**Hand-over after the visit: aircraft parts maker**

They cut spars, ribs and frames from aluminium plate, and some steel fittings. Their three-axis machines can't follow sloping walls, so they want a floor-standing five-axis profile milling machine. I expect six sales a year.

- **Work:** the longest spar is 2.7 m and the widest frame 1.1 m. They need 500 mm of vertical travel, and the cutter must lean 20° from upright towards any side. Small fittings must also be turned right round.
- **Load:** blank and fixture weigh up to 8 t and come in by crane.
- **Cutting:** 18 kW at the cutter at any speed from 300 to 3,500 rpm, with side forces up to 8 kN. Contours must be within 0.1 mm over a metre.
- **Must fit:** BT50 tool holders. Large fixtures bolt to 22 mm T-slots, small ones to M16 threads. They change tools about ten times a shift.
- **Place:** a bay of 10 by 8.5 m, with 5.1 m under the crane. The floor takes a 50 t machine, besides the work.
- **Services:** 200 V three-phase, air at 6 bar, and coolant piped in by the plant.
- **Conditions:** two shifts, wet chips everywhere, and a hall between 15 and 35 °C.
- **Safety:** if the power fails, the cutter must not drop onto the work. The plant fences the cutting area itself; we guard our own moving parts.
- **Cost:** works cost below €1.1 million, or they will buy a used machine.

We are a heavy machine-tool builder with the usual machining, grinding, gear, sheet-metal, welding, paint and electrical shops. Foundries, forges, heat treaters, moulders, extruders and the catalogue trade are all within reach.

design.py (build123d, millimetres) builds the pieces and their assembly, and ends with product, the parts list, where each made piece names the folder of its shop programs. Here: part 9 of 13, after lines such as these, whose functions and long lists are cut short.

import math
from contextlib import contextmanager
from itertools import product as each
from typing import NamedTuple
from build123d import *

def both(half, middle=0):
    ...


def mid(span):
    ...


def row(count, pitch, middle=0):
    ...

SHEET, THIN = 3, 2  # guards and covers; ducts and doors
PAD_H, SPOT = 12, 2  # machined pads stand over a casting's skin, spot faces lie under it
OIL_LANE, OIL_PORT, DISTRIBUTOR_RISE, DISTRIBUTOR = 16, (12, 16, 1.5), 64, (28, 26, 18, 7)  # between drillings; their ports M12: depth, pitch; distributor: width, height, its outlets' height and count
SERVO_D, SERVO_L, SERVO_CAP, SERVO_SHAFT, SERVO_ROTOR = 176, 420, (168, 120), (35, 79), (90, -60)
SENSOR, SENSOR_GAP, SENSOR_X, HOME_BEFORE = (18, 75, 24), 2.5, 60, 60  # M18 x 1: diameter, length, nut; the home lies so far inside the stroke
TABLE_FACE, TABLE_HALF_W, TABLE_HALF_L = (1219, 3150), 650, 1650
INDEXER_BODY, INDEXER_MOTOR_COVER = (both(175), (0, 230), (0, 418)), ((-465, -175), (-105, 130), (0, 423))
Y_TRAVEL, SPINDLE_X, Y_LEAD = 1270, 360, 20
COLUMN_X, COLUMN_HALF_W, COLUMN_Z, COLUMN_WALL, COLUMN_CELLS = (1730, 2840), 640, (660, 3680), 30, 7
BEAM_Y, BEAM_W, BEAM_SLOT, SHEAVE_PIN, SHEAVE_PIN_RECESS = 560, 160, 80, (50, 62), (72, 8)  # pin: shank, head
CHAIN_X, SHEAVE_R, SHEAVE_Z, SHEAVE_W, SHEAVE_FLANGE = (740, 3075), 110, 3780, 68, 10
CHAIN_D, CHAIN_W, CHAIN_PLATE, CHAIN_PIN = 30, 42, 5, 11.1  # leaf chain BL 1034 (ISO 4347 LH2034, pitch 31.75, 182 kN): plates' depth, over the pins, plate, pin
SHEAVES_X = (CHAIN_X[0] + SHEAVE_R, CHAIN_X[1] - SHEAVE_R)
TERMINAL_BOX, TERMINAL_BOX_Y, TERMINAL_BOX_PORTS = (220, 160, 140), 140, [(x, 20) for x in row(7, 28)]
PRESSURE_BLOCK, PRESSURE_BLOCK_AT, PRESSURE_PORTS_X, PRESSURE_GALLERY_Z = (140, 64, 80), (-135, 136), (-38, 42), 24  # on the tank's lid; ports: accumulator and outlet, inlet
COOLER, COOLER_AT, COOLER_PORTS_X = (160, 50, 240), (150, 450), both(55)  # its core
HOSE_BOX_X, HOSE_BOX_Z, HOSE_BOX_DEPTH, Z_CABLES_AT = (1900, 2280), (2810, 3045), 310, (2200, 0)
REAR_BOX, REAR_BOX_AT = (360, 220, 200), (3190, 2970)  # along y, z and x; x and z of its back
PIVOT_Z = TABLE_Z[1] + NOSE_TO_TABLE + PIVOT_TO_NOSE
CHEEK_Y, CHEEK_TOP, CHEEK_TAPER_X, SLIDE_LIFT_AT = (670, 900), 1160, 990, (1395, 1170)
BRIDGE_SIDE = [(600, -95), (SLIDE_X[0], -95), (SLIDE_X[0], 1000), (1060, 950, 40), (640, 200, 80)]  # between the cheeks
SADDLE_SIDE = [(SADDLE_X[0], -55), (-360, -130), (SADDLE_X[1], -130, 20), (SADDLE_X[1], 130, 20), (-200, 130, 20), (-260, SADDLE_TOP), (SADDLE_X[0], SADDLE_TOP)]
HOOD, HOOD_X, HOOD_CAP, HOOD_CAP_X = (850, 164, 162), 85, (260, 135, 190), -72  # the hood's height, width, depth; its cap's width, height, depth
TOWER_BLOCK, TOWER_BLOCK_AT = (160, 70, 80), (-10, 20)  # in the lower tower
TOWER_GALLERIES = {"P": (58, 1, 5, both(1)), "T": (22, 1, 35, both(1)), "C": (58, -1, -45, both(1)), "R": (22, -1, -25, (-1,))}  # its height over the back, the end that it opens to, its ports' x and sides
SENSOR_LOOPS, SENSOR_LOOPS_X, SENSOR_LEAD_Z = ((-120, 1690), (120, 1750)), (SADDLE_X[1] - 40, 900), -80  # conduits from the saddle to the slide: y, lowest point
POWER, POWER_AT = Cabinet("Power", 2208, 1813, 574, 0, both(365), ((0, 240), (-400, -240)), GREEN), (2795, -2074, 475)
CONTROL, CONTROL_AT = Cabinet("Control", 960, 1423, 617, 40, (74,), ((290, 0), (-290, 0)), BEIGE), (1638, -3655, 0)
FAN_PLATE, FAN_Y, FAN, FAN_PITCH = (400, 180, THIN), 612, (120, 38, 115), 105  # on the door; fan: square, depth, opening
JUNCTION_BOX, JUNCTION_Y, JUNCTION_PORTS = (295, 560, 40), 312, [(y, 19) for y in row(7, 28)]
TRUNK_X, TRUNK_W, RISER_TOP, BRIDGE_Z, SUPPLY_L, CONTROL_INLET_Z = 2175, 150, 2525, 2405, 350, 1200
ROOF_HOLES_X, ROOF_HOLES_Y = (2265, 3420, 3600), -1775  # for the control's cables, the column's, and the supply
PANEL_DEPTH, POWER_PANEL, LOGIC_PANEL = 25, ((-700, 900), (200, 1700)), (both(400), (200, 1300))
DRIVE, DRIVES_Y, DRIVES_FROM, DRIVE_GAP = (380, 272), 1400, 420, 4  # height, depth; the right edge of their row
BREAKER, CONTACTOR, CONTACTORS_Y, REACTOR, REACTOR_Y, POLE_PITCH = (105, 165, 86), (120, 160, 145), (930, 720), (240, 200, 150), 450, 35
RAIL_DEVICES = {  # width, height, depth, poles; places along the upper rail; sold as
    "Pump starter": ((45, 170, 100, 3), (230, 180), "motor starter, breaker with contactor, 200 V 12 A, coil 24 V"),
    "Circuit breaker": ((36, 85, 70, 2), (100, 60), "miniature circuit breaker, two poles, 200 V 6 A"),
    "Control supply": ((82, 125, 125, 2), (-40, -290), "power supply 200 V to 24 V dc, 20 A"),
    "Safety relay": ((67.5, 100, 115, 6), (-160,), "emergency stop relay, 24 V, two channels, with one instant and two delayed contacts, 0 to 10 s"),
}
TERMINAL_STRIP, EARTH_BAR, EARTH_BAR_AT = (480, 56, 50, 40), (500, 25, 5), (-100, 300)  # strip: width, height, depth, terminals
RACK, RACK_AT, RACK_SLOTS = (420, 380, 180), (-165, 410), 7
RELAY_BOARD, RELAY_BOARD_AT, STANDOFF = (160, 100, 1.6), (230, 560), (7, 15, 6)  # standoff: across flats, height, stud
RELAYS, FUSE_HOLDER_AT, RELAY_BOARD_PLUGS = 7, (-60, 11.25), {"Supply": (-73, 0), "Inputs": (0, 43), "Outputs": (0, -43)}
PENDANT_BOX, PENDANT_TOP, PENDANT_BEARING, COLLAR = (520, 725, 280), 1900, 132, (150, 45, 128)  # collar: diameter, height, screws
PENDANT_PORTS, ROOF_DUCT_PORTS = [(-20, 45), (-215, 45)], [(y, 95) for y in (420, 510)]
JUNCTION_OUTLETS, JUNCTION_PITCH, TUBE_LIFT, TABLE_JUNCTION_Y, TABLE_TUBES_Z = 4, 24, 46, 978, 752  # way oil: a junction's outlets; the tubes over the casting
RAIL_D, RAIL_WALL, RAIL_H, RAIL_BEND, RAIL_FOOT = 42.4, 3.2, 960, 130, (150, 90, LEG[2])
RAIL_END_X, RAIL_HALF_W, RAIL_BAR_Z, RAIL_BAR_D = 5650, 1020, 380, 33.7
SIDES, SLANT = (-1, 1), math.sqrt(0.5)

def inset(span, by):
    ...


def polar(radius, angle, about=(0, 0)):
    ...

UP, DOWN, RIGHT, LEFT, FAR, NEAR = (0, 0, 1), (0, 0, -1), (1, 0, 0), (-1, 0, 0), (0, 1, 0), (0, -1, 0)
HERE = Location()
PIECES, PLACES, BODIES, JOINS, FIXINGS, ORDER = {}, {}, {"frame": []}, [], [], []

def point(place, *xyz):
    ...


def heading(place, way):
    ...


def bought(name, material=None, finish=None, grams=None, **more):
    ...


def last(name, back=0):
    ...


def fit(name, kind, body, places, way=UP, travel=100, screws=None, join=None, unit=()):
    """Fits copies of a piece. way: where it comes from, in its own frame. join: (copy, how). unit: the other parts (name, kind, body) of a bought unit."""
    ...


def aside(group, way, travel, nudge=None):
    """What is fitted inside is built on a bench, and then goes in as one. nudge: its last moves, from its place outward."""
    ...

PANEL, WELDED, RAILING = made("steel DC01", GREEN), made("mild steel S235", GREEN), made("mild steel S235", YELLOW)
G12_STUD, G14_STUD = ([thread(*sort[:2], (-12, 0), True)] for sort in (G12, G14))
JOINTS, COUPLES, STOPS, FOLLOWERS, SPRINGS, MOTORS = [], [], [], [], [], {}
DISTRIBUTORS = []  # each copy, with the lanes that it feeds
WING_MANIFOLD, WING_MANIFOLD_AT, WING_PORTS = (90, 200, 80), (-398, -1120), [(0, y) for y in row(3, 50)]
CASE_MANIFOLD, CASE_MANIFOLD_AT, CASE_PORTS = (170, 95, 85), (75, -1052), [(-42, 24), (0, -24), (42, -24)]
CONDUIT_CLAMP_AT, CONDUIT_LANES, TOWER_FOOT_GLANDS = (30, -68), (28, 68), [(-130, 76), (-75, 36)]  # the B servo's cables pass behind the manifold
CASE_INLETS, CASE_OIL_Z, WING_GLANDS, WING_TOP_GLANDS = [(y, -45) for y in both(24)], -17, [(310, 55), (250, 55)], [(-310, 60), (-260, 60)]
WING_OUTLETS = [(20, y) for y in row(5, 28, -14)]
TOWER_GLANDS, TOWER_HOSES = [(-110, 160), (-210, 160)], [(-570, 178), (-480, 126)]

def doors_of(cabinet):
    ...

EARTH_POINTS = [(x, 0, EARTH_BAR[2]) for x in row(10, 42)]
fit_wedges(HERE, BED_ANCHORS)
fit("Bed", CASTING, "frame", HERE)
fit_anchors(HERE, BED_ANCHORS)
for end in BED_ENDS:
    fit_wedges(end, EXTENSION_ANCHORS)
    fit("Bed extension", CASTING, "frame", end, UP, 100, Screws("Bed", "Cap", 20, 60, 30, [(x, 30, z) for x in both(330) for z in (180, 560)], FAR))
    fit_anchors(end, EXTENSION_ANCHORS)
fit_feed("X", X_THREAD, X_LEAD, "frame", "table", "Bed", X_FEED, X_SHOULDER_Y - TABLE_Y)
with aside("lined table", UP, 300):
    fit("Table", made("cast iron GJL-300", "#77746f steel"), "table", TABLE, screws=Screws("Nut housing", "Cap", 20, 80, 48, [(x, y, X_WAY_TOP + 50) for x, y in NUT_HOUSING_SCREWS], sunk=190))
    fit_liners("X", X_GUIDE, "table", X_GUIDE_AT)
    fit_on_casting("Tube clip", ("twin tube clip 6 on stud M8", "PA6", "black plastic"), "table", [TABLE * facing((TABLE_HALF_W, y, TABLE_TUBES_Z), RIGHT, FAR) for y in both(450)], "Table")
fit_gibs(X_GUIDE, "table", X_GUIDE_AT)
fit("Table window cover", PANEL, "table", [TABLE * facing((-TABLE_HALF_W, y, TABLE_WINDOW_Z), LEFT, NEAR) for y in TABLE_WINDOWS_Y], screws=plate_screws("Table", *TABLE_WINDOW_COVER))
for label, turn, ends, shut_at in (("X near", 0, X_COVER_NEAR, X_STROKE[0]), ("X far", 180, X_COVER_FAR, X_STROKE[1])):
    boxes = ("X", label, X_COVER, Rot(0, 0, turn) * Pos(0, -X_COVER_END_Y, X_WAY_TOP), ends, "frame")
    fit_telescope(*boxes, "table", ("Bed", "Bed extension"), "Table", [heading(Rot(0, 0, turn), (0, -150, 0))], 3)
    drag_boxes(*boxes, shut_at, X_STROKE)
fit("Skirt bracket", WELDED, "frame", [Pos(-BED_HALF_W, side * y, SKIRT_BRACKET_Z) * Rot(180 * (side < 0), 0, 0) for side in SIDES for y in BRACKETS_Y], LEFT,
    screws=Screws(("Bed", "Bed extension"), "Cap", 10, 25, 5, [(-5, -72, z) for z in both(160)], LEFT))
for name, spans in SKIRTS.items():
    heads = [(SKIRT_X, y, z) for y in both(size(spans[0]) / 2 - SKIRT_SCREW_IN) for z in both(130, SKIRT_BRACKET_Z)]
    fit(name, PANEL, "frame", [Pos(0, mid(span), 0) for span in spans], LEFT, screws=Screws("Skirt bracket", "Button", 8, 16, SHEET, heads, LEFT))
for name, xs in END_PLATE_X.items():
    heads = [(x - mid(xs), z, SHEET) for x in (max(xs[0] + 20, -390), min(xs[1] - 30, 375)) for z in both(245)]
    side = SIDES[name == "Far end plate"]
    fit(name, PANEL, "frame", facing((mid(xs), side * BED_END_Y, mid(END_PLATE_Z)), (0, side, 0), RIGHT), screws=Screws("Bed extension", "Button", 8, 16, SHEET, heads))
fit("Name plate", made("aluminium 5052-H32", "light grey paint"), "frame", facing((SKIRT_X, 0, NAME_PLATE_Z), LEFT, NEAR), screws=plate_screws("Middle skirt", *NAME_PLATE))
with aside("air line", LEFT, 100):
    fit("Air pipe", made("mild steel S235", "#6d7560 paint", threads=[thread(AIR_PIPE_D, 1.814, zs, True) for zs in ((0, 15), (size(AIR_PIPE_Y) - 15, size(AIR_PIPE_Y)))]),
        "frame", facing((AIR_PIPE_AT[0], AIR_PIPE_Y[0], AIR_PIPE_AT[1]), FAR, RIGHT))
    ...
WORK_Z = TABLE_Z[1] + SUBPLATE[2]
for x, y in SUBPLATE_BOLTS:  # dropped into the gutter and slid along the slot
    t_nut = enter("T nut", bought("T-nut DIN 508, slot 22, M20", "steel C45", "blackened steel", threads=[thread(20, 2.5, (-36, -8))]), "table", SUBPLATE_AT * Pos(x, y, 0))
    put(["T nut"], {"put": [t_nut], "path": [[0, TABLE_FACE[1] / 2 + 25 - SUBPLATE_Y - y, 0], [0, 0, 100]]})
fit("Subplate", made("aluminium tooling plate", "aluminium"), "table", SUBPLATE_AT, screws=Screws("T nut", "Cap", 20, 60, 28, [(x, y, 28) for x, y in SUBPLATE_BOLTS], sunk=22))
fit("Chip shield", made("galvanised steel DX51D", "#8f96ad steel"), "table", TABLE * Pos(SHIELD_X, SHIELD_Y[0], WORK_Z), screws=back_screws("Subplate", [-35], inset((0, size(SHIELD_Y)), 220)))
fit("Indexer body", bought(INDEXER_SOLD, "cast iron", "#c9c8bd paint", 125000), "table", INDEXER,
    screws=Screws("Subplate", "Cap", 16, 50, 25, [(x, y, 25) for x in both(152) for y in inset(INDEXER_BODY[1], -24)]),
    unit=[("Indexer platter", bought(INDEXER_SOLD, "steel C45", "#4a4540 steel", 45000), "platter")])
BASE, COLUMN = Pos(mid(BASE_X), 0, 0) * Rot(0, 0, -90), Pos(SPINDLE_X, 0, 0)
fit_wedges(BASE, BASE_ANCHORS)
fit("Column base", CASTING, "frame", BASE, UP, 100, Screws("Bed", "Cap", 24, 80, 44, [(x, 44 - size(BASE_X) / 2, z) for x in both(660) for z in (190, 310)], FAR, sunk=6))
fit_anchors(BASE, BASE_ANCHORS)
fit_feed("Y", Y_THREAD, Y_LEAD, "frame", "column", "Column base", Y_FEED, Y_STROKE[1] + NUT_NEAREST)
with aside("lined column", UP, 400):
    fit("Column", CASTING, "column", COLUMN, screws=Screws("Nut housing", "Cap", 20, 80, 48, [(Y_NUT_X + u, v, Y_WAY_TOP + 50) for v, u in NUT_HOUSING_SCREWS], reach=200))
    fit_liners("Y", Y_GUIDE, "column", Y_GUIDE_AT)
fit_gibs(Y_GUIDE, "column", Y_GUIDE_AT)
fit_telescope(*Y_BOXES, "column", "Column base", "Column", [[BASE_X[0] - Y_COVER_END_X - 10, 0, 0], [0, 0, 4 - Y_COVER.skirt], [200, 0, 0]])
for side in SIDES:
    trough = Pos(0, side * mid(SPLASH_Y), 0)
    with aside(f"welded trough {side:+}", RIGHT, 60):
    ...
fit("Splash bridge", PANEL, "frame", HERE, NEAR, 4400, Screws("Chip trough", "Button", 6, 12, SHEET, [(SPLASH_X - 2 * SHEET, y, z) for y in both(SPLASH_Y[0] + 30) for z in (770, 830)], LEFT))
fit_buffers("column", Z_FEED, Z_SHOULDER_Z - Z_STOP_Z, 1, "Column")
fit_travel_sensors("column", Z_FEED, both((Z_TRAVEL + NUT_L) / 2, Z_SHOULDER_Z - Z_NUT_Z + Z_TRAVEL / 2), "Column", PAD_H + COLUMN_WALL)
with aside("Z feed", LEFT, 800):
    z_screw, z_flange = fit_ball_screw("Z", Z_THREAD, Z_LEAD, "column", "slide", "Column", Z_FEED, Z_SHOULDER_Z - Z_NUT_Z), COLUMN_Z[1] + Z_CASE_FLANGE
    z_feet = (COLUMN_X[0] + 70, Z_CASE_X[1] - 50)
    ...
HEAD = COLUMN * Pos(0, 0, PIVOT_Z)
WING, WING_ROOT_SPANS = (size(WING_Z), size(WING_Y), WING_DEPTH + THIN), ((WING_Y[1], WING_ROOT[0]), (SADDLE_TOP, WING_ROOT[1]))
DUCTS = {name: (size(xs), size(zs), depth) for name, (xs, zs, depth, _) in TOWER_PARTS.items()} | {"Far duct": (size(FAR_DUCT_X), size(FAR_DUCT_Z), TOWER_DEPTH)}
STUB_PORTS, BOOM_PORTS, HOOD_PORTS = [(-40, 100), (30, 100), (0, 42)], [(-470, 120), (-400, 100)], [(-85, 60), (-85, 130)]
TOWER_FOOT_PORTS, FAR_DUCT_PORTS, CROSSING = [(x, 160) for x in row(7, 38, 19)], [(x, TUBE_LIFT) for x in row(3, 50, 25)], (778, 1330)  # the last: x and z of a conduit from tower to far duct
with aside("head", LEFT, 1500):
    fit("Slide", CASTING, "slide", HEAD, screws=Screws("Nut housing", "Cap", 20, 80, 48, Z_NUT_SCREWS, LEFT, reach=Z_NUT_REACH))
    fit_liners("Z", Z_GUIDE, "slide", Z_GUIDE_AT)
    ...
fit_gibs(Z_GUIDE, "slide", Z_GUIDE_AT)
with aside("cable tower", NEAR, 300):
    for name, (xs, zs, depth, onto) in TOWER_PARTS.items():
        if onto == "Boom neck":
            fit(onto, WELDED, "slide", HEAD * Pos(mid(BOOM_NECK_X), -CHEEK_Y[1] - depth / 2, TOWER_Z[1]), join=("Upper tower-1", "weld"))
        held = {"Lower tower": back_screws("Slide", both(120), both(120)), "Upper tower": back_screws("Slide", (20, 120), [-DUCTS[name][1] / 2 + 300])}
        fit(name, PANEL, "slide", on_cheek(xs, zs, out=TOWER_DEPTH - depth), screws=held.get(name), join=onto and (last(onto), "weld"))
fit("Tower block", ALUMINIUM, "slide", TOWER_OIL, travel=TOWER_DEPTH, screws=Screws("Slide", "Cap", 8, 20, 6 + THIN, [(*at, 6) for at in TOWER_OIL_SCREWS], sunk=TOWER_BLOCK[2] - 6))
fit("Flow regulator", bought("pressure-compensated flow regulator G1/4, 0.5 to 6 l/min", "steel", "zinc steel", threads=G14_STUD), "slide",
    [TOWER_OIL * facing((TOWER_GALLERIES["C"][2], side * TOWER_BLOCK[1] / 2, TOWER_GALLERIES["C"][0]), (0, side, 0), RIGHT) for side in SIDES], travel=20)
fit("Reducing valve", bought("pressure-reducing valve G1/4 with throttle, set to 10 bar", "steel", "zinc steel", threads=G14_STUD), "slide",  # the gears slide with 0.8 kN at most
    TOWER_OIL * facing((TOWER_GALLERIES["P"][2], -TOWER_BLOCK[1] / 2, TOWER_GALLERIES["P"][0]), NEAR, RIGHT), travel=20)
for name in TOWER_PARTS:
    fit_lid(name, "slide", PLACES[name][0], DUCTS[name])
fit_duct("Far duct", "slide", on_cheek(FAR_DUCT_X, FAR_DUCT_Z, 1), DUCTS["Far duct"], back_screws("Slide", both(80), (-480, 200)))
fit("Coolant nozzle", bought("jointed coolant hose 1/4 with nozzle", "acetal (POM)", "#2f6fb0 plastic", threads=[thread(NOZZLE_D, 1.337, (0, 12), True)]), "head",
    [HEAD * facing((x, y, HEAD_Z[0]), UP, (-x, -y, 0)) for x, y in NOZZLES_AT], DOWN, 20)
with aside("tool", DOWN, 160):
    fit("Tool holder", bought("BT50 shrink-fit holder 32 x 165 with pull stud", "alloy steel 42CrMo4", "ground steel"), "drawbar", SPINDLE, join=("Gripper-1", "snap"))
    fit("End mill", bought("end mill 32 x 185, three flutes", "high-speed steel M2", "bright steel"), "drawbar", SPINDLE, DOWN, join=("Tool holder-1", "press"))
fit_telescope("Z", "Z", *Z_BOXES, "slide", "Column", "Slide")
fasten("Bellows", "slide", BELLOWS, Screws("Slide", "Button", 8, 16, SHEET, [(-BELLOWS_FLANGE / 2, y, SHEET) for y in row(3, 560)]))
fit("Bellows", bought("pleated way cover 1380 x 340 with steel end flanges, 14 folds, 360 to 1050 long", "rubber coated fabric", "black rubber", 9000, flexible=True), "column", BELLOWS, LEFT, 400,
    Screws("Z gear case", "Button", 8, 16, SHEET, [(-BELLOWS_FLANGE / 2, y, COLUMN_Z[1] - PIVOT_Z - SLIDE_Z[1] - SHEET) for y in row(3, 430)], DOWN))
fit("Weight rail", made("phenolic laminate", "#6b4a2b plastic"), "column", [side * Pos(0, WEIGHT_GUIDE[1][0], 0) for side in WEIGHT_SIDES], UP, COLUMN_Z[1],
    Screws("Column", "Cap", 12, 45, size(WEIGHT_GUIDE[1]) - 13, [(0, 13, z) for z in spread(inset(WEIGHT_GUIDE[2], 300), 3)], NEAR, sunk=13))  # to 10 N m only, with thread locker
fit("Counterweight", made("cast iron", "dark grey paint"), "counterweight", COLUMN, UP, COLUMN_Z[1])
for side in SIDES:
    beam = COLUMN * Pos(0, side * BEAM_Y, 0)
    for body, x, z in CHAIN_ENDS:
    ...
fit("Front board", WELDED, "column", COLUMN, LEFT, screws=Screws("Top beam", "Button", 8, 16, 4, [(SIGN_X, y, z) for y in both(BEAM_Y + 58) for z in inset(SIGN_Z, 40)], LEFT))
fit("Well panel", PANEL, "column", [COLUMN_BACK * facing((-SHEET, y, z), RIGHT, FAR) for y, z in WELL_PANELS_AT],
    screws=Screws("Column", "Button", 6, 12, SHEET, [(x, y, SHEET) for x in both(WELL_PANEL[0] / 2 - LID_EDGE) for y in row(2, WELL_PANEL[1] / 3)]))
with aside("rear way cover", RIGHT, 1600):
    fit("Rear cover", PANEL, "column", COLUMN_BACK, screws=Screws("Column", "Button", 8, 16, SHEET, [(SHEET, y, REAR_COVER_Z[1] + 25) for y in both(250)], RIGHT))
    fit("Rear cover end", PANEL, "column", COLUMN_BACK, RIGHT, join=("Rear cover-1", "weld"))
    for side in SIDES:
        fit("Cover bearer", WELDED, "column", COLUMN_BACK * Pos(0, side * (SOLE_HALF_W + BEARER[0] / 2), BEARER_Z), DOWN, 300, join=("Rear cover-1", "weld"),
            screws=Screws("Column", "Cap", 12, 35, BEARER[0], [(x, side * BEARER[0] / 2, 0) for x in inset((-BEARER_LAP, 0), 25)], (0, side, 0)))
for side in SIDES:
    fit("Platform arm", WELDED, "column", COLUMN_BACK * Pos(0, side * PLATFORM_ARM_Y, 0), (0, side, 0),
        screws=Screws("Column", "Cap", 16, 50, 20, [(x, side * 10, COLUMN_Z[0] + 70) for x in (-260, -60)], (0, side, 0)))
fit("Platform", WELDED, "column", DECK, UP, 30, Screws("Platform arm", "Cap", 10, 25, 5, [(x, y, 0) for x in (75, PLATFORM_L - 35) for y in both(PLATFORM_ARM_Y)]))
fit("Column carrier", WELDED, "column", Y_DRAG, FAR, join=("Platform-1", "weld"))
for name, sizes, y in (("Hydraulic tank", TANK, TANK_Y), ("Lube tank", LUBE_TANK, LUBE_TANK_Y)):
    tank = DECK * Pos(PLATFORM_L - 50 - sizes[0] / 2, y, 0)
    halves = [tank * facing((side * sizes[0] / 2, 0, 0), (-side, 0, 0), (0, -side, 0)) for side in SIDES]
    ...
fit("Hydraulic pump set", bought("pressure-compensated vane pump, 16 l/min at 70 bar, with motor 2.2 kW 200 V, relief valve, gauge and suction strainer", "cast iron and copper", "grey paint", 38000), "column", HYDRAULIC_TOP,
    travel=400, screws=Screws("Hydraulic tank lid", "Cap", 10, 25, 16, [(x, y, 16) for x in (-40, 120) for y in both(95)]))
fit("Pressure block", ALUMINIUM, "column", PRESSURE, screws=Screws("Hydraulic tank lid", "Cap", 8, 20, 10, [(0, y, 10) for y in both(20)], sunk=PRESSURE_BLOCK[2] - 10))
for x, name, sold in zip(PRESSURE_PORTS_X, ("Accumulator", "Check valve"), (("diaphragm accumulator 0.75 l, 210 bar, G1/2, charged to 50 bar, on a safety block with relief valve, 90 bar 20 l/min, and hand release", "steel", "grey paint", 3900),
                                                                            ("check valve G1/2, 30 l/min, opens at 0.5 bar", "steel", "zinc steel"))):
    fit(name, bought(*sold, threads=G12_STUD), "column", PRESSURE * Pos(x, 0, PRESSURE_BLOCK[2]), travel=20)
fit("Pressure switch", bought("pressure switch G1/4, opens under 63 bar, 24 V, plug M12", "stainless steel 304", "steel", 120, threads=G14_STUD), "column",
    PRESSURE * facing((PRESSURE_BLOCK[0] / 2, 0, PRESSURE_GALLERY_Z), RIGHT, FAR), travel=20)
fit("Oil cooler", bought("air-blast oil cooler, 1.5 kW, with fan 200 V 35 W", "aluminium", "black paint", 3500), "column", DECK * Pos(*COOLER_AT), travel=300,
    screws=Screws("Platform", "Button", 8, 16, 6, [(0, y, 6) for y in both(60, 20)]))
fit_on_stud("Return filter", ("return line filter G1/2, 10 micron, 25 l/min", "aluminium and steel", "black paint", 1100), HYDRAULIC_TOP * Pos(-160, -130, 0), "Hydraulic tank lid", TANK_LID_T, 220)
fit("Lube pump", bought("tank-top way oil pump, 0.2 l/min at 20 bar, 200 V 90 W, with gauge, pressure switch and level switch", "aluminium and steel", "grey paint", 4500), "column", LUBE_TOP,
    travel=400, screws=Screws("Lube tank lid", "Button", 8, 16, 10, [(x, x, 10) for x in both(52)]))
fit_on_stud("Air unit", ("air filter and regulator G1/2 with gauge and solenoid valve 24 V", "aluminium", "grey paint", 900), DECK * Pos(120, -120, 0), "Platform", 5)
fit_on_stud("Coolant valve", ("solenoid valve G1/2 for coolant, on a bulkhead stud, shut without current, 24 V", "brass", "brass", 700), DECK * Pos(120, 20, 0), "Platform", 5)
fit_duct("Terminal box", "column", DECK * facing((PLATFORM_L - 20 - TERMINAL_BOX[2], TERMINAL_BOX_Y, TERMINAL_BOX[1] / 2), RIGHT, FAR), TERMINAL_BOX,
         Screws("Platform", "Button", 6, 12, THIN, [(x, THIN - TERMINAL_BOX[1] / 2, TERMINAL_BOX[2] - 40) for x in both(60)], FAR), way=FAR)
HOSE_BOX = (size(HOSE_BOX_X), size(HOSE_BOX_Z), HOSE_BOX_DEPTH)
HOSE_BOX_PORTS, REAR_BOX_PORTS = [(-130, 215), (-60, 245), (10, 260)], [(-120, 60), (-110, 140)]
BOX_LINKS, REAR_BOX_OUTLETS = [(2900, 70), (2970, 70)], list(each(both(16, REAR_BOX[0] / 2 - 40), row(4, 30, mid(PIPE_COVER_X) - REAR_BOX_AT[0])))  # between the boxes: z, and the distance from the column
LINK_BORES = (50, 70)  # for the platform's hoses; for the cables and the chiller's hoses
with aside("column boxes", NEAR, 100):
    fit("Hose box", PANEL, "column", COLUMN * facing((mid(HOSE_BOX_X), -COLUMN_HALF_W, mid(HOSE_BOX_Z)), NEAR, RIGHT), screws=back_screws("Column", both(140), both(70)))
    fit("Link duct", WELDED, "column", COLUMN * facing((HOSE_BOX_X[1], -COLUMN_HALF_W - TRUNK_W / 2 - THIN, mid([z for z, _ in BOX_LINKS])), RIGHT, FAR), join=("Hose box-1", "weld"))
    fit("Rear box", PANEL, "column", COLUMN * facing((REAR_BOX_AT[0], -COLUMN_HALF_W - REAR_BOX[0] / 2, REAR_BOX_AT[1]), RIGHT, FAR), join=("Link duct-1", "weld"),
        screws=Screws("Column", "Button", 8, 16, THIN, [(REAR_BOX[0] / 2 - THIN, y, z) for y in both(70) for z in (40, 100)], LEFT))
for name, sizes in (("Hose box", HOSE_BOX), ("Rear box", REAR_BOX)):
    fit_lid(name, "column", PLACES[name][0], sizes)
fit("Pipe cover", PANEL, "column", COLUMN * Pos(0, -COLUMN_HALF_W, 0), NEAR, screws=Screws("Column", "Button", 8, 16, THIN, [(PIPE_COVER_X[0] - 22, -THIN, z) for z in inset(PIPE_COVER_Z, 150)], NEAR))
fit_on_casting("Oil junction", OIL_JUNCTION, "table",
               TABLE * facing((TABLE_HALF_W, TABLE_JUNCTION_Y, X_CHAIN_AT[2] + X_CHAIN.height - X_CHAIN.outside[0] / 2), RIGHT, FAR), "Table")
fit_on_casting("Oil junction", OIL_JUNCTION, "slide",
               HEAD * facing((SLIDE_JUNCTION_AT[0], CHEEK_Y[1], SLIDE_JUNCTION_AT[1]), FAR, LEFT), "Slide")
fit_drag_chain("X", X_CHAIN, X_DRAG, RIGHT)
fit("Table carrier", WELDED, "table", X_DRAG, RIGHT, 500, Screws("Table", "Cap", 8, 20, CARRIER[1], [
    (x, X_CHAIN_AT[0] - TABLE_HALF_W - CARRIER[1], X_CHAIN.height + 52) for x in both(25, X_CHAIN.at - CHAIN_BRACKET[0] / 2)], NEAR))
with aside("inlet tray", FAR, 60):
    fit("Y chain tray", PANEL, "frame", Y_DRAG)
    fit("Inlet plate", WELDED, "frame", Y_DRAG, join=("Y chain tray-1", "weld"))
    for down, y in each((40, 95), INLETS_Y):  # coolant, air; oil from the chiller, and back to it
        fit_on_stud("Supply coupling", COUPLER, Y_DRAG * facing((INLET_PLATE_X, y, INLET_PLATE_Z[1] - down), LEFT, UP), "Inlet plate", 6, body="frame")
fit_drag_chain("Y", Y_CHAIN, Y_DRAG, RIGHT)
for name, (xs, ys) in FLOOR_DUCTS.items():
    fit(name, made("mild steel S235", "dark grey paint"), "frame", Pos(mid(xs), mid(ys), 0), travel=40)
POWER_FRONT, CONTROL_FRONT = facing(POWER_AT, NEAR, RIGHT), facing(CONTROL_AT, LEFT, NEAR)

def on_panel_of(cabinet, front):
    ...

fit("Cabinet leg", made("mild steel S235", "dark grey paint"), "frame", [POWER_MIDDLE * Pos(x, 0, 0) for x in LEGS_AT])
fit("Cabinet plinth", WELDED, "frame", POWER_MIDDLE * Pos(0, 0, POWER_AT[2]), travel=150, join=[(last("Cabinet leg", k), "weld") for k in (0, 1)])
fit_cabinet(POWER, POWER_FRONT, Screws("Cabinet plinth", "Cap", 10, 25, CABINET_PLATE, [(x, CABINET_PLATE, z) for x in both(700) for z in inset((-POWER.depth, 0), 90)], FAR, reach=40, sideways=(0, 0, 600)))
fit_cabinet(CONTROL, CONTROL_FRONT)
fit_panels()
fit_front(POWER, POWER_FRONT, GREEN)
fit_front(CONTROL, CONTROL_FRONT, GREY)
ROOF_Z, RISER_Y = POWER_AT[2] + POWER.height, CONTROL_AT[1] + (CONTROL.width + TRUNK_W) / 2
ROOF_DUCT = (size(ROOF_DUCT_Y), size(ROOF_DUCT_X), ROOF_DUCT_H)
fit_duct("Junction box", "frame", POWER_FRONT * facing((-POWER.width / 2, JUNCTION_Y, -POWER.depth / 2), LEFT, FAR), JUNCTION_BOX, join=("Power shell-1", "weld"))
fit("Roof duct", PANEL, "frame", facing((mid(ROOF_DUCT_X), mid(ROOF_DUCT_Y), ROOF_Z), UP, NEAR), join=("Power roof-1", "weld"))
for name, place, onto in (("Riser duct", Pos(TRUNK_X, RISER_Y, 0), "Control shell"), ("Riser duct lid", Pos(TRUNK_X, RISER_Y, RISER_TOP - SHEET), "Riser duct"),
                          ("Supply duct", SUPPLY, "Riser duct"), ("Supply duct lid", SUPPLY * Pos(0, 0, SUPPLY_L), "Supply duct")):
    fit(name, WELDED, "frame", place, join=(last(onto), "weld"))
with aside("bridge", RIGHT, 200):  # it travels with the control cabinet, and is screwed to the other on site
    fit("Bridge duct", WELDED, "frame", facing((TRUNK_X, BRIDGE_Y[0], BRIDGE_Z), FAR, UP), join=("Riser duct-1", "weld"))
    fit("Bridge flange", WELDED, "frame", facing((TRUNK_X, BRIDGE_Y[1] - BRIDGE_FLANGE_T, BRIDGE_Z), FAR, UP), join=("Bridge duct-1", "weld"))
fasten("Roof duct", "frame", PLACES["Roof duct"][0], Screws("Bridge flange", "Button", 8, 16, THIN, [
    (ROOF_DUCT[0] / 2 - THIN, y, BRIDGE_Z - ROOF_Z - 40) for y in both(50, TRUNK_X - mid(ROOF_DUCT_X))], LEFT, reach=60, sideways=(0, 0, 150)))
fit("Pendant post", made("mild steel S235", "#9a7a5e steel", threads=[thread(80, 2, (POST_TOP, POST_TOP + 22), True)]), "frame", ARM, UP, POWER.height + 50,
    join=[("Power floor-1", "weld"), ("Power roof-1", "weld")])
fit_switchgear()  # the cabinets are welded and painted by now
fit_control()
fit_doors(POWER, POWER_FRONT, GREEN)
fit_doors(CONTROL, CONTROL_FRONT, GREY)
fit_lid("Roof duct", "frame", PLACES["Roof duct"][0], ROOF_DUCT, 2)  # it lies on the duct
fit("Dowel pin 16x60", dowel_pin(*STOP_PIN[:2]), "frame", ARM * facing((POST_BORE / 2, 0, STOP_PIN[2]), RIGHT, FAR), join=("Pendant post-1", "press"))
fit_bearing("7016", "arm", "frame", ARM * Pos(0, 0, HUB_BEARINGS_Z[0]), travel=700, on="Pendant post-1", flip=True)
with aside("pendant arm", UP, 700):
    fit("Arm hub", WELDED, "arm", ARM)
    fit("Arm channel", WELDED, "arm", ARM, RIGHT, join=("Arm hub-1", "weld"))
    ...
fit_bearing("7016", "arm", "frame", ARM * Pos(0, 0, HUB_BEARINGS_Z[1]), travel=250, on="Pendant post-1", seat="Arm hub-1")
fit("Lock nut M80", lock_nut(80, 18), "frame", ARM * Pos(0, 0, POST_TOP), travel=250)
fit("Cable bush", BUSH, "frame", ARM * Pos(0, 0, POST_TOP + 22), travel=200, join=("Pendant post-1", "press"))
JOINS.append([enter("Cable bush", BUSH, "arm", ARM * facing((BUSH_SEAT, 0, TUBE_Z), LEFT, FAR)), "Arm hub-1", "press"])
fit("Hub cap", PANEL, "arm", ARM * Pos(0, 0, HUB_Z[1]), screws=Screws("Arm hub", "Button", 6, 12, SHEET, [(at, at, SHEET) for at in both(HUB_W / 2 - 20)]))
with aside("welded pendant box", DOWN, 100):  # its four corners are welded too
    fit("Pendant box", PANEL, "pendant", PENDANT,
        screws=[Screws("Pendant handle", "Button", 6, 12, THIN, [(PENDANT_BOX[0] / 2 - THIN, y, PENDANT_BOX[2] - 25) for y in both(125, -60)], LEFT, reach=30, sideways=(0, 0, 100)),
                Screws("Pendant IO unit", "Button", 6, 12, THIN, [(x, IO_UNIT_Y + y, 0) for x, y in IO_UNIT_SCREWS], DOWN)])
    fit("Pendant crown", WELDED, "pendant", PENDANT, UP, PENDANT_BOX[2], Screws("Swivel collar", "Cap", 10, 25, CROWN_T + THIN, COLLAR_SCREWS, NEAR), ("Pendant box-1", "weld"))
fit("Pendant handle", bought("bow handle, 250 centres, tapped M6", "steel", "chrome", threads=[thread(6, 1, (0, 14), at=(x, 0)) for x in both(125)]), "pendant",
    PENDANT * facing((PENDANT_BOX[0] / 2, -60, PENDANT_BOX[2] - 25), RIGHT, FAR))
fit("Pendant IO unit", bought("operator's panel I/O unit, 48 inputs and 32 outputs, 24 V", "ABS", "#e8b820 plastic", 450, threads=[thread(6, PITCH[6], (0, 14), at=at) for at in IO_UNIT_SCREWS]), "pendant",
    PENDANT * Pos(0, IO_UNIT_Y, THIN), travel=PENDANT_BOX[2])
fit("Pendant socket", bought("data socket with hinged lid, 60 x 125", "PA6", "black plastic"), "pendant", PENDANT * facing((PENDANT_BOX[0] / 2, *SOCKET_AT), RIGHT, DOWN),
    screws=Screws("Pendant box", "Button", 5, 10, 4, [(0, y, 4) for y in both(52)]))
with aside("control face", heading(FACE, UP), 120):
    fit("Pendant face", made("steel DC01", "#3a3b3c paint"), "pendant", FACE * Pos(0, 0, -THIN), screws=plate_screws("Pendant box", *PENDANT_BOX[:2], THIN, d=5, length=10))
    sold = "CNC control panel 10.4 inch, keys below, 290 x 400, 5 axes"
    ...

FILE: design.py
# ---- Assembly: guard rail
RAILS = [*(Pos(RAIL_END_X - RAIL_HALF_W, y, 0) for y in both(RAIL_HALF_W)), Pos(RAIL_END_X + RAIL_FOOT[0] + 10, 0, 0) * Rot(0, 0, 90)]
for k, place in enumerate(RAILS):
    with aside(f"rail {k + 1}", UP, 100):
        fit("Rail hoop", RAILING, "frame", place)
        fit("Rail bar", RAILING, "frame", place * Pos(0, 0, RAIL_BAR_Z), DOWN, RAIL_BAR_Z + 50, join=(last("Rail hoop"), "weld"))
        fit("Rail foot", RAILING, "frame", [place * Pos(x, 0, 0) for x in both(RAIL_HALF_W)], DOWN, join=(last("Rail hoop"), "weld"))


# ---- Chains, hoses and cables. An end is (body, point, the way in which the line leaves it)
MOUTHS = {}  # the copy that each end lies on


def end_on(copy, at, way):
    name, number = copy.rsplit("-", 1)
    place = PLACES[name][int(number) - 1]
    MOUTHS[tuple(point(place, *at))] = copy
    return next(body for body, held in BODIES.items() if copy in held), point(place, *at), heading(place, way)


def under(duct, sizes, port):
    return end_on(f"{duct}-1", (port[0], -sizes[1] / 2, port[1]), NEAR)


def line(d, start, *between, end, finish="black rubber"):
    return {"d": d, "finish": finish, "through": [[body, list(at), list(way)] for body, at, way in (start, *between, (*end[:2], [-v for v in end[2]]))]}


def loop(d, start, end, low, finish="black rubber"):
    """Hangs from two ends that point down, to the height low."""
    (x0, y0, _), (x1, y1, _) = start[1], end[1]
    span = math.hypot(x1 - x0, y1 - y0)
    bottom = (start[0], (mid((x0, x1)), mid((y0, y1)), low), ((x1 - x0) / span, (y1 - y0) / span, 0))
    legs = [[(body, (x, y, low + 0.6 * span), way)] * (z > low + span) for (body, (x, y, z), _), way in ((start, DOWN), (end, UP))]
    return line(d, start, *legs[0], bottom, *legs[1], end=end, finish=finish)


def chain(side):
    first, y = 2 + side, side * BEAM_Y
    over = [(CHAIN_X[0], SHEAVE_Z, UP), (SHEAVES_X[0], SHEAVE_Z + SHEAVE_R, RIGHT), (SHEAVES_X[1], SHEAVE_Z + SHEAVE_R, RIGHT), (CHAIN_X[1], SHEAVE_Z, DOWN)]
    return line(CHAIN_D, end_on(f"Chain anchor-{first}", (0, 0, 90), UP), *(("column", (SPINDLE_X + x, y, z), way) for x, z, way in over),
                end=end_on(f"Chain anchor-{first + 1}", (0, 0, 90), UP), finish="blackened steel")


def motor_ends(axis):
    """Where a servo's power cable and its encoder cable leave it."""
    housing = MOTORS[axis][0]
    return [end_on(housing, (0, SERVO_D / 2 + 32, 90 - SERVO_L), FAR), end_on(housing, (0, SERVO_CAP[0] / 2 + 30, -SERVO_L - SERVO_CAP[1] / 2), FAR)]


def on_tower(port):
    return end_on("Upper tower-1", (-DUCTS["Upper tower"][0] / 2, *port), LEFT)


def behind(end, k=0, count=1):
    """The inner mouth of a conduit; the place there of line k of those that it carries."""
    body, at, way = end
    return body, point(Plane(at, z_dir=way).location, *polar(14 * (count > 1), 360 * k / count), 0), [-v for v in way]


def clipped_on(place):
    """Gives run(), which lays a line in straight legs along the axes of place. Each word of legs is one leg: a small letter takes the
    next of the coordinates, a capital the end's own. Bends take three diameters, where the legs leave room; beyond the last leg the line hangs free."""
    def run(d, start, end, legs="", *coordinates, finish="black rubber"):
        first, goal = (point(place.inverse(), *at) for _, at, _ in (start, end))
        corners, numbers, between = [first], iter(coordinates), []
        for leg in [*legs.split(), "XYZ"]:
            to = {letter.lower(): next(numbers) if letter.islower() else goal["XYZ".index(letter)] for letter in leg}
            corner = [to.get(axis, v) for axis, v in zip("xyz", corners[-1])]
            corners += [corner] * (math.dist(corner, corners[-1]) > 0.5)
        corners = [Vector(point(place, *corner)) for corner in corners]
        for a, b, c in zip(corners, corners[1:], corners[2:]):
            ways = [(b - a).normalized(), (c - b).normalized()]
            back = min(3 * d, *((far - b).length * (0.9 if far in (corners[0], corners[-1]) else 0.48) for far in (a, c)))
            between += [(start[0], point(HERE, *(b + way * side * back)), heading(HERE, way)) for side, way in zip(SIDES, ways)]
        CABLES.append(line(d, start, *between, end=end, finish=finish))
    return run

def terminal(copy, pole, side):
    """Of a piece of switchgear: above (1) or below (-1)."""
    own = {"Main breaker": (*BREAKER, 3), "Main contactor": (*CONTACTOR, 3), "Line reactor": (*REACTOR, 3), "Terminal strip": TERMINAL_STRIP}
    width, height, depth, poles = (own | {name: device[0] for name, device in RAIL_DEVICES.items()})[copy.rsplit("-", 1)[0]]
    return end_on(copy, (row(poles, min(POLE_PITCH, width / poles))[pole], side * height / 2, depth / 2), (0, side, 0))


def strip(use, k, side):
    return terminal("Terminal strip-1", STRIP[use] + k, side)


def on_drive(copy, x, side, z=DRIVE[1] - 40):
    return end_on(copy, (x, side * DRIVE[0] / 2, z), (0, side, 0))


def earth(k):
    return end_on("Earth bar-1", EARTH_POINTS[k], UP)


def tail(sensor, sizes=SENSOR):
    return end_on(sensor, (0, 0, -sizes[1]), DOWN)


def oil_point(number):
    return end_on(DISTRIBUTORS[number - 1][0], (0, 0, DISTRIBUTOR[1] + 8), UP)


def junction_ends(copy):
    """Its inlet, then its outlets."""
    return [end_on(copy, (JUNCTION_OUTLETS * JUNCTION_PITCH / 2 + 16, 0, TUBE_LIFT), RIGHT), *(end_on(copy, (x, -22, TUBE_LIFT), NEAR) for x in row(JUNCTION_OUTLETS, JUNCTION_PITCH))]


def block_ends(gallery):
    """Of the tower block: the gallery's mouth, then its ports."""
    z, end, x, sides = TOWER_GALLERIES[gallery]
    return [end_on("Tower block-1", (end * TOWER_BLOCK[0] / 2, 0, z), (end, 0, 0)), *(end_on("Tower block-1", (x, side * TOWER_BLOCK[1] / 2, z), (0, side, 0)) for side in sides)]


def in_drag_chain(chain, place, body, lane):
    """Its moving end, three places in the bend, and its fixed end."""
    low, high = inset((0, chain.height), chain.outside[0] / 2)
    way = [(body, chain.at, high, LEFT), ("frame", chain.bend, high, RIGHT), ("frame", chain.bend + chain.radius, chain.height / 2, DOWN), ("frame", chain.bend, low, LEFT), ("frame", 0, low, LEFT)]
    return [(on, point(place, x, lane, z), heading(place, to)) for on, x, z, to in way]


def spliced(bend):
    """Makes one line of the last two, by way of a drag chain's bend."""
    rest = CABLES.pop()
    CABLES[-1]["through"] += [list(place) for place in bend] + rest["through"]


# Supply: 200 V, three phases and earth, 150 A, through the supply, bridge and roof ducts to the main breaker; on through both contactors and the reactor to the supply module, and its 300 V link to the drives.
# Control supply 1: 24 V dc, 20 A, behind circuit breaker 1: CNC rack, pendant, tape reader, safety relay and sensors, 7 A in all.
# Control supply 2: 24 V dc, 20 A, behind the same breaker: five brakes of 1.5 A through their drives, and the relay board with its valves and starters, 13 A in all.
# Stop button: two channels in the pendant's cable, by way of tube, arm and post to the safety relay.
# Its instant contact has the drives brake spindle and axes; after 5 s its delayed ones drop both contactors, and the brakes close.
# Spindle motor, 22 kW, 95 A: spindle drive; roof duct, rear box, hose box, tower, boom, hood.
# A and B servos, 8 kW, 35 A, with brakes and encoders: axis drives 1 and 2; the same way to the tower, and for B on through the wing.
# Z servo: axis drive 3; from the hose box up through the column. X and Y servos: axis drives 4 and 5; from the junction box along the floor.
# Hydraulic pump, 2.2 kW, 9 A, and way oil pump, 90 W: starters 1 and 2, switched by relays 1 and 2; rear box and terminal box. The oil cooler's fan, 35 W, and the head's scavenge pump, 200 W, run with the first.
# Range valve (relays 3 and 4), release valve (5), air valve (6) and coolant valve (7), 24 V, 1.2 A each: the output loom, by way of tower, hood and terminal box.
# Travel, tilt, range and drawbar sensors, the tool release button, and the oils' pressure and level switches, 24 V: the input loom to the CNC rack. Cabinet fans, 200 V, 20 W each: circuit breaker 2.
# Indexer: its own control, which stands apart; its cable ends at a connector on the table. Coolant and air come from the site to the inlet plate, and through the Y drag chain to the platform.
# Hydraulic oil, 70 bar: pump, check valve, pressure block with accumulator, tower block; from there to the release valve, and at 10 bar to the range valve; back by cooler and filter.
# The accumulator's safety block relieves what the check valve holds to the tank, and empties it by hand before service.
# Spindle oil, ISO VG 32, 10 l/min at 10 bar: from a 2.5 kW chiller that stands apart, with its own tank, pump and filter, and holds it within 1 K of the room. Inlet plate, Y drag chain, tower block,
# and by two flow regulators to jacket (6 l/min) and spray pipe (4); the scavenge pump empties the gear case into the same return. The chiller's ready contact, on the input loom, frees the spindle.
# Way oil, 20 bar: two outlets of the pump feed the column's distributors, one the slide's junction with the sectors' brushes, and one the table's, through both drag chains.
CONDUIT, LIVE, EARTH, SIGNAL, OIL, AIR = "#4b4d50 rubber", "black plastic", "#7fb020 plastic", "grey plastic", "#d8d2bc plastic", "#2f6fb0 plastic"
STRIP = {"Inputs": 0, "Stop": 12, "24 V": 18, "Outputs": 22, "Fans": 30, "Pumps": 34}  # the first terminal of each group
MOTOR_CABLES = (18, 10)  # power with brake; encoder
MAINS = ["Main breaker-1", "Main contactor-1", "Main contactor-2", "Line reactor-1"]
DRIVE_ROW = ["Supply module-1", "Spindle drive-1", *(f"Axis drive-{k + 1}" for k in range(5))]
ROOF_ENDS = [end_on("Roof duct-1", (-ROOF_DUCT[0] / 2, *port), LEFT) for port in ROOF_DUCT_PORTS]
FLOOR_ENDS = [end_on("Junction box-1", (-JUNCTION_BOX[0] / 2, *port), LEFT) for port in JUNCTION_PORTS]
REAR_ENDS, REAR_OUTLETS = ([under("Rear box", REAR_BOX, port) for port in ports] for ports in (REAR_BOX_PORTS, REAR_BOX_OUTLETS))
LINK_ENDS = [[("column", point(COLUMN, x, -COLUMN_HALF_W - out, z), way) for x, way in ((REAR_BOX_AT[0], LEFT), (HOSE_BOX_X[1], RIGHT))] for z, out in BOX_LINKS]
HOSE_ENDS, HOOD_ENDS = [under("Hose box", HOSE_BOX, port) for port in HOSE_BOX_PORTS[::-1]], [under("Hood cap", HOOD_CAP, port) for port in HOOD_PORTS]
STUB_ENDS, BOOM_ENDS, FOOT_ENDS, FAR_ENDS = ([under(duct, DUCTS[duct], port) for port in ports] for duct, ports in (
    ("Tower stub", STUB_PORTS), ("Hose boom", BOOM_PORTS), ("Lower tower", TOWER_FOOT_PORTS), ("Far duct", FAR_DUCT_PORTS)))
CROSSING_ENDS = [("slide", point(HEAD, CROSSING[0], side * CHEEK_Y[1], CROSSING[1]), (0, -side, 0)) for side in SIDES]
WING_ENDS = [end_on("Wing manifold-1", (*port, -WING_MANIFOLD[2]), DOWN) for port in WING_PORTS] + [end_on("Wing duct-1", (WING[0] / 2, *port), RIGHT) for port in WING_GLANDS]
WING_TOP_ENDS, ROOT_ENDS = [end_on("Wing duct-1", (-WING[0] / 2, *gland), LEFT) for gland in WING_TOP_GLANDS], [end_on("Wing root-1", (*port, 0), DOWN) for port in WING_OUTLETS]
SLIDE_ENDS = [end_on("Slide manifold-1", (*port, -CASE_MANIFOLD[2]), DOWN) for port in CASE_PORTS]
B_ENDS = [under("Lower tower", DUCTS["Lower tower"], port) for port in TOWER_FOOT_GLANDS]
INLET_ENDS = [end_on("Slide manifold-1", (CASE_MANIFOLD[0] / 2, *inlet), RIGHT) for inlet in CASE_INLETS]
LOOP_ENDS = [[end_on(copy, (x, y, z + SPOT), DOWN) for copy, x, z in zip(("Swivel saddle-1", "Slide-1"), SENSOR_LOOPS_X, (SADDLE_SIDE[1][1], BRIDGE_SIDE[0][1]))] for y, _ in SENSOR_LOOPS]
PRESSURE_END = end_on("Pressure block-1", (PRESSURE_PORTS_X[0], PRESSURE_BLOCK[1] / 2, PRESSURE_GALLERY_Z), FAR)
BOX_ENDS, LUBE_ENDS = [end_on("Terminal box-1", (*port, 0), DOWN) for port in TERMINAL_BOX_PORTS], [end_on("Lube pump-1", (-100, y, 35), LEFT) for y in row(4, 16)]
COOLER_ENDS = [end_on("Oil cooler-1", (x, 0, COOLER[2] + 25), UP) for x in COOLER_PORTS_X]
GLANDS = {50: STUB_ENDS + HOSE_ENDS + HOOD_ENDS + BOOM_ENDS + REAR_ENDS + ROOF_ENDS, 34: [*WING_ENDS[3:], *B_ENDS, *map(on_tower, TOWER_HOSES)], 25: [*WING_TOP_ENDS, *map(on_tower, TOWER_GLANDS)]}
for d, ends in GLANDS.items():
    for body, at, way in ends:
        fit(f"Gland {d}", bought(f"snap-in conduit gland {d}, for a wall of {THIN}", "PA6", "#9a9c98 plastic"), body, Plane(at, z_dir=way).location, travel=20, join=(MOUTHS[tuple(at)], "snap"))
for name, hose, travel, ends in (("Hose tail", 26, 60, WING_ENDS[:3] + SLIDE_ENDS + INLET_ENDS), ("Small hose tail", 20, 200, [*LOOP_ENDS[0], *LOOP_ENDS[1], PRESSURE_END])):
    for body, at, way in ends:
        fit(name, bought(f"crimped fitting G1/2 with sealing ring, for hose {hose}", "mild steel S235", "zinc steel", threads=G12_STUD), body, Plane(at, z_dir=way).location, travel=travel)
CABLES = [chain(side) for side in SIDES]


def hang_conduits():
    """The loops between the bodies, and what lies in the open."""
    for d, start, end, low in zip((50,) * 5 + (26,) * 3, STUB_ENDS + HOOD_ENDS + WING_ENDS, HOSE_ENDS + BOOM_ENDS + SLIDE_ENDS, (1680, 1735, 1790, 2850, 2900, 1790, 1810, 1850)):
        CABLES.append(loop(d, start, end, low, CONDUIT))
    for start, lane, end, low in zip(B_ENDS, CONDUIT_LANES, WING_ENDS[3:], (1880, 1920)):
        clamp = end_on("Conduit clamp-1", (0, 0, lane), LEFT)
        hanging = loop(34, ("slide", point(Pos(clamp[1]), -105, 0, -105), DOWN), end, low, CONDUIT)
        hanging["through"][:0] = [list(start), ["slide", [start[1][0] - 130, *clamp[1][1:]], list(LEFT)], list(clamp)]
        CABLES.append(hanging)
    for gland, end, x in zip(TOWER_HOSES, INLET_ENDS, (400, 350)):
        start = on_tower(gland)
        CABLES.append(line(30, start, *(("slide", (SPINDLE_X + x, start[1][1], PIVOT_Z + z), DOWN) for z in (680, 260)), end=end, finish=CONDUIT))
    for d, start, gland, sag in zip((24, 18), motor_ends("A"), TOWER_GLANDS, (110, 150)):
        CABLES.append(line(d, start, ("slide", (start[1][0] + 130, start[1][1] - 40, start[1][2] - sag), RIGHT), end=on_tower(gland), finish=CONDUIT))
    for d, start, end in zip((24, 18), motor_ends("B"), WING_TOP_ENDS):
        CABLES.append(line(d, start, ("saddle", (start[1][0] - 45, start[1][1], start[1][2] - 50), DOWN), end=end, finish=CONDUIT))
    CABLES.extend(loop(20, *ends, low) for ends, (_, low) in zip(LOOP_ENDS, SENSOR_LOOPS))
    for start, end in zip(REAR_ENDS, ROOF_ENDS):
        CABLES.append(line(50, start, ("frame", (end[1][0] + 150, -1120, 1750), NEAR), ("frame", (end[1][0], -1380, 2150), UP), end=end, finish=CONDUIT))
    CABLES.extend(line(d, start, end=end, finish=CONDUIT) for d, (start, end) in zip((*LINK_BORES, 28), (*LINK_ENDS, CROSSING_ENDS)))
    CABLES.extend([
        loop(22, *(under("Pendant box", PENDANT_BOX, port) for port in PENDANT_PORTS), 390),
        line(10, end_on("Arm sole-1", (390, 0, 3148), DOWN), ("frame", (1560, -1820, 1950), DOWN), ("frame", (1630, -1610, 1345), (0.5, 0.8, -0.3)),  # with slack for the arm's swing
             end=end_on("Power shell-1", (-POWER.width / 2, 900, 30 - POWER.depth), (-0.7, -0.5, 0.5)), finish="white plastic"),
        line(18, end_on("Indexer body-1", (-410, INDEXER_MOTOR_COVER[1][0], 380), NEAR), ("table", (-780, -800, WORK_Z + 30), (-0.6, 0, -0.8)), end=end_on("Table-1", (-TABLE_HALF_W, -1000, 850), LEFT)),
    ])


def wire_power_cabinet():
    panel = on_panel_of(POWER, POWER_FRONT)
    run, overhead = clipped_on(panel), clipped_on(HERE)
    for k, (a, b) in enumerate(each(both(8), repeat=2)):
        start, ducts = end_on("Supply duct lid-1", (a, b, SHEET), DOWN), (TRUNK_X + 20 + a, RISER_Y + 60, BRIDGE_Z + 12 + b, ROOF_HOLES_Y - 25 + a, ROOF_HOLES_X[2] + b)
        if k < 3:
            overhead(15, start, terminal("Main breaker-1", k, 1), "x yz y x z XYz Z", *ducts, 2150, 1900, finish=LIVE)
        else:
            overhead(15, start, earth(-1), "x yz y x Z X Y", *ducts, finish=EARTH)
    for k, (x, lane) in enumerate(zip(row(3, POLE_PITCH), row(3, 18))):
        for upper, lower in zip(MAINS, MAINS[1:]):
            run(15, terminal(upper, k, -1), terminal(lower, k, 1), finish=LIVE)
        run(15, terminal("Line reactor-1", k, -1), on_drive(DRIVE_ROW[0], x, -1), "y Z X Y", 240 - lane, finish=LIVE)
        for n in range(2):
            run(4, terminal("Main contactor-2", k, -1), terminal(f"Pump starter-{n + 1}", k, 1), "y z x y Z X Y", 600 - lane, 20 + 8 * n, 470 - lane, 1000 - lane + 6 * n, finish=LIVE)
            run(4, terminal(f"Pump starter-{n + 1}", k, -1), strip("Pumps", k + 3 - 3 * n, 1), "y XZ Y", 580 + 24 * n - 8 * k, finish=LIVE)
    for k, lane in enumerate(both(4)):
        for a, b in zip(DRIVE_ROW, DRIVE_ROW[1:]):  # the dc link
            run(10, *(end_on(copy, (x, 110 + 40 * k, DRIVE[1]), UP) for copy, x in ((a, -20), (b, 20))), "z X Z", DRIVE[1] + 35, finish=LIVE)
        for n in range(2):
            run(4, terminal("Main breaker-1", k, -1), terminal(f"Circuit breaker-{n + 1}", k, 1), "y z X Z Y", 1040 + 16 * n + lane, 18, finish=LIVE)
        run(4, terminal("Circuit breaker-1", k, -1), terminal("Control supply-1", k, 1), "y x y XZ Y", 770 + lane, 18 + lane, 960 + lane, finish=LIVE)
        run(4, terminal("Circuit breaker-2", k, -1), strip("Fans", k, 1), "y XZ Y", 640 - lane, finish=LIVE)
        run(4, terminal("Control supply-1", k, -1), strip("24 V", k, 1), "y XZ Y", 640 - lane, finish=SIGNAL)
        run(4, terminal("Control supply-1", k, 1), terminal("Control supply-2", k, 1), "y XZ Y", 1000 + lane, finish=LIVE)
        run(5, terminal("Control supply-2", k, -1), strip("24 V", 2 + k, 1), "y XZ Y", 610 - lane, finish=SIGNAL)
        run(5, strip("24 V", 2 + k, -1), on_drive(DRIVE_ROW[-1], -45, -1, 150 + 15 * k), "y x Z y X Y", 440 + lane, -530 + lane, 1150 - lane, finish=SIGNAL)  # to the drives' brake outputs
        run(3, terminal("Control supply-1", k, -1), terminal("Safety relay-1", 5, 2 * k - 1), "y x y XZ Y", 750 + lane, -105 + lane, (775, 930)[k], finish=SIGNAL)
        run(3, terminal("Safety relay-1", 4, 2 * k - 1), strip("Stop", 4 + k, 1), "y z y XZ Y", (780, 920)[k], 135 + lane, 660 - lane, finish=SIGNAL)  # its instant contact, to the control
        for n in range(2):  # each channel's leads from the stop buttons, and those to its contactor's coil
            run(3, terminal("Safety relay-1", 2 * n + k, -1), strip("Stop", 2 * n + k, 1), "y XZ Y", 640 - lane, finish=SIGNAL)
            run(3, terminal("Safety relay-1", 2 * n + k, 1), end_on(MAINS[n + 1], (-CONTACTOR[0] / 2, 5 * lane, 120), LEFT), "y z x YZ X", 980 + lane, 140, 510 - 16 * n + lane, finish=SIGNAL)
        run(5, strip("Outputs", k, 1), end_on(f"Pump starter-{k + 1}", (0, -30, 100), UP), "y z X Y Z", 690 + lane, 130, finish=SIGNAL)  # their coils
    for k, drive in enumerate(DRIVE_ROW):
        run(6, on_drive(drive, 45, -1, 170), earth(8 - k), "y X Y Z", 380 + 10 * k, finish=EARTH)
    for k, (hinge, _) in enumerate(doors_of(POWER)[:2]):  # with slack at the door's hinge
        run(7, strip("Fans", 2 + k, -1), end_on(f"Cabinet fan-{k + 1}", (-FAN[0] / 2, -40, -20), LEFT), "y z x y", 60, 470 - 15 * k, hinge + 60, 1300)
    for k, door in enumerate(doors_of(POWER)):  # each door's bond: a ring terminal under its latch's nut, and slack at the hinge
        run(4, earth(1), end_on(f"Latch nut-{k + 1}", (0, -12, 2.5), NEAR), "z y x Z X Y", 60 + 10 * k, 150, door[k == 2] + (-60 if k == 2 else 60), finish=EARTH)
    hole = point(panel.inverse(), ROOF_HOLES_X[1], ROOF_HOLES_Y, 0)
    rising = [(26, on_drive(DRIVE_ROW[1], 0, 1)), (10, on_drive(DRIVE_ROW[1], 40, 1))] + [(d, on_drive(drive, x, 1)) for drive in DRIVE_ROW[2:5] for d, x in zip(MOTOR_CABLES, both(20))]
    for k, (d, start) in enumerate(rising):  # to the column
        x, z = polar(32 * (k > 0), 40 * k, hole[::2])
        run(d, start, behind(ROOF_ENDS[k // 4], k, 5), "y xz Y XZ", 1660 + 16 * k, x, z)
    for k, use in enumerate(("Pumps", "Outputs")):  # the second loom also brings the sensors' signals
        x, z = polar(32, 320 + 40 * k, hole[::2])
        run(14, strip(use, 2, -1), behind(ROOF_ENDS[k], 4 - k, 5), "y z x y z Y XZ", 420, 330 + 20 * k, x, 1620, z, finish=SIGNAL)
    falling = [(d, on_drive(drive, x, -1)) for drive in DRIVE_ROW[5:] for d, x in zip(MOTOR_CABLES, both(20))] + [(10, strip("Inputs", k, -1)) for k in (0, 3)] + [(10, earth(0))]
    for k, (d, start) in enumerate(falling):  # to the junction box
        y, z = polar(20 * (k > 0), 60 * k, (JUNCTION_Y + 5, POWER.depth / 2 - SHEET - PANEL_DEPTH))
        behind_the_post = ("z y", 100 + 12 * k, y) if k == 6 else ("y z", y, z - 150)
        run(d, start, behind(FLOOR_ENDS[k]), behind_the_post[0] + " x z X yZ", *behind_the_post[1:], 100 - POWER.width / 2, z, JUNCTION_Y - 110, finish=EARTH if k == 6 else LIVE)


def wire_control_cabinet():
    run, overhead = clipped_on(on_panel_of(CONTROL, CONTROL_FRONT)), clipped_on(HERE)
    plugs = [[end_on("CNC rack-1", (x, y, RACK[2] - 5), UP) for x in row(RACK_SLOTS, RACK[0] / RACK_SLOTS)] for y in both(65)]
    board = {use: end_on("Relay board-1", (*at, RELAY_BOARD[2]), UP) for use, at in RELAY_BOARD_PLUGS.items()}
    looms = [(strip("24 V", 0, -1), plugs[1][0]), (strip("Inputs", 6, -1), plugs[1][5]), (strip("Stop", 3, -1), plugs[1][1]), (on_drive(DRIVE_ROW[-1], -45, -1, 200), plugs[1][3]),
             (strip("24 V", 2, -1), board["Supply"]), (strip("Outputs", 5, -1), board["Outputs"])]  # the third comes from the pendant, the fourth is the drives' bus
    for k, ((start, end), (a, b)) in enumerate(zip(looms, each(both(5.5), row(3, 11)))):
        ducts = (ROOF_HOLES_Y + 20 + a, ROOF_HOLES_X[0] + b, BRIDGE_Z - 12 + b, TRUNK_X - 16 + a, RISER_Y + b, CONTROL_INLET_Z + b, CONTROL_AT[1] + 400 + b)
        overhead(10, start, end, "z y x z x y z y x Z Y X", 690 - 12 * k, *ducts, 1990 - 11 * k, finish=SIGNAL)
    run(10, plugs[0][6], board["Inputs"], "z Y X Z", RACK[2] + 40, finish=SIGNAL)
    run(8, plugs[0][1], end_on("Tape reader-1", (100, 0, -140), DOWN), "z XY Z", RACK[2] + 40, finish=SIGNAL)
    run(8, plugs[1][2], end_on("Position display-1", (150, 0, -60), DOWN), "z XY Z", RACK[2] + 55, finish=SIGNAL)
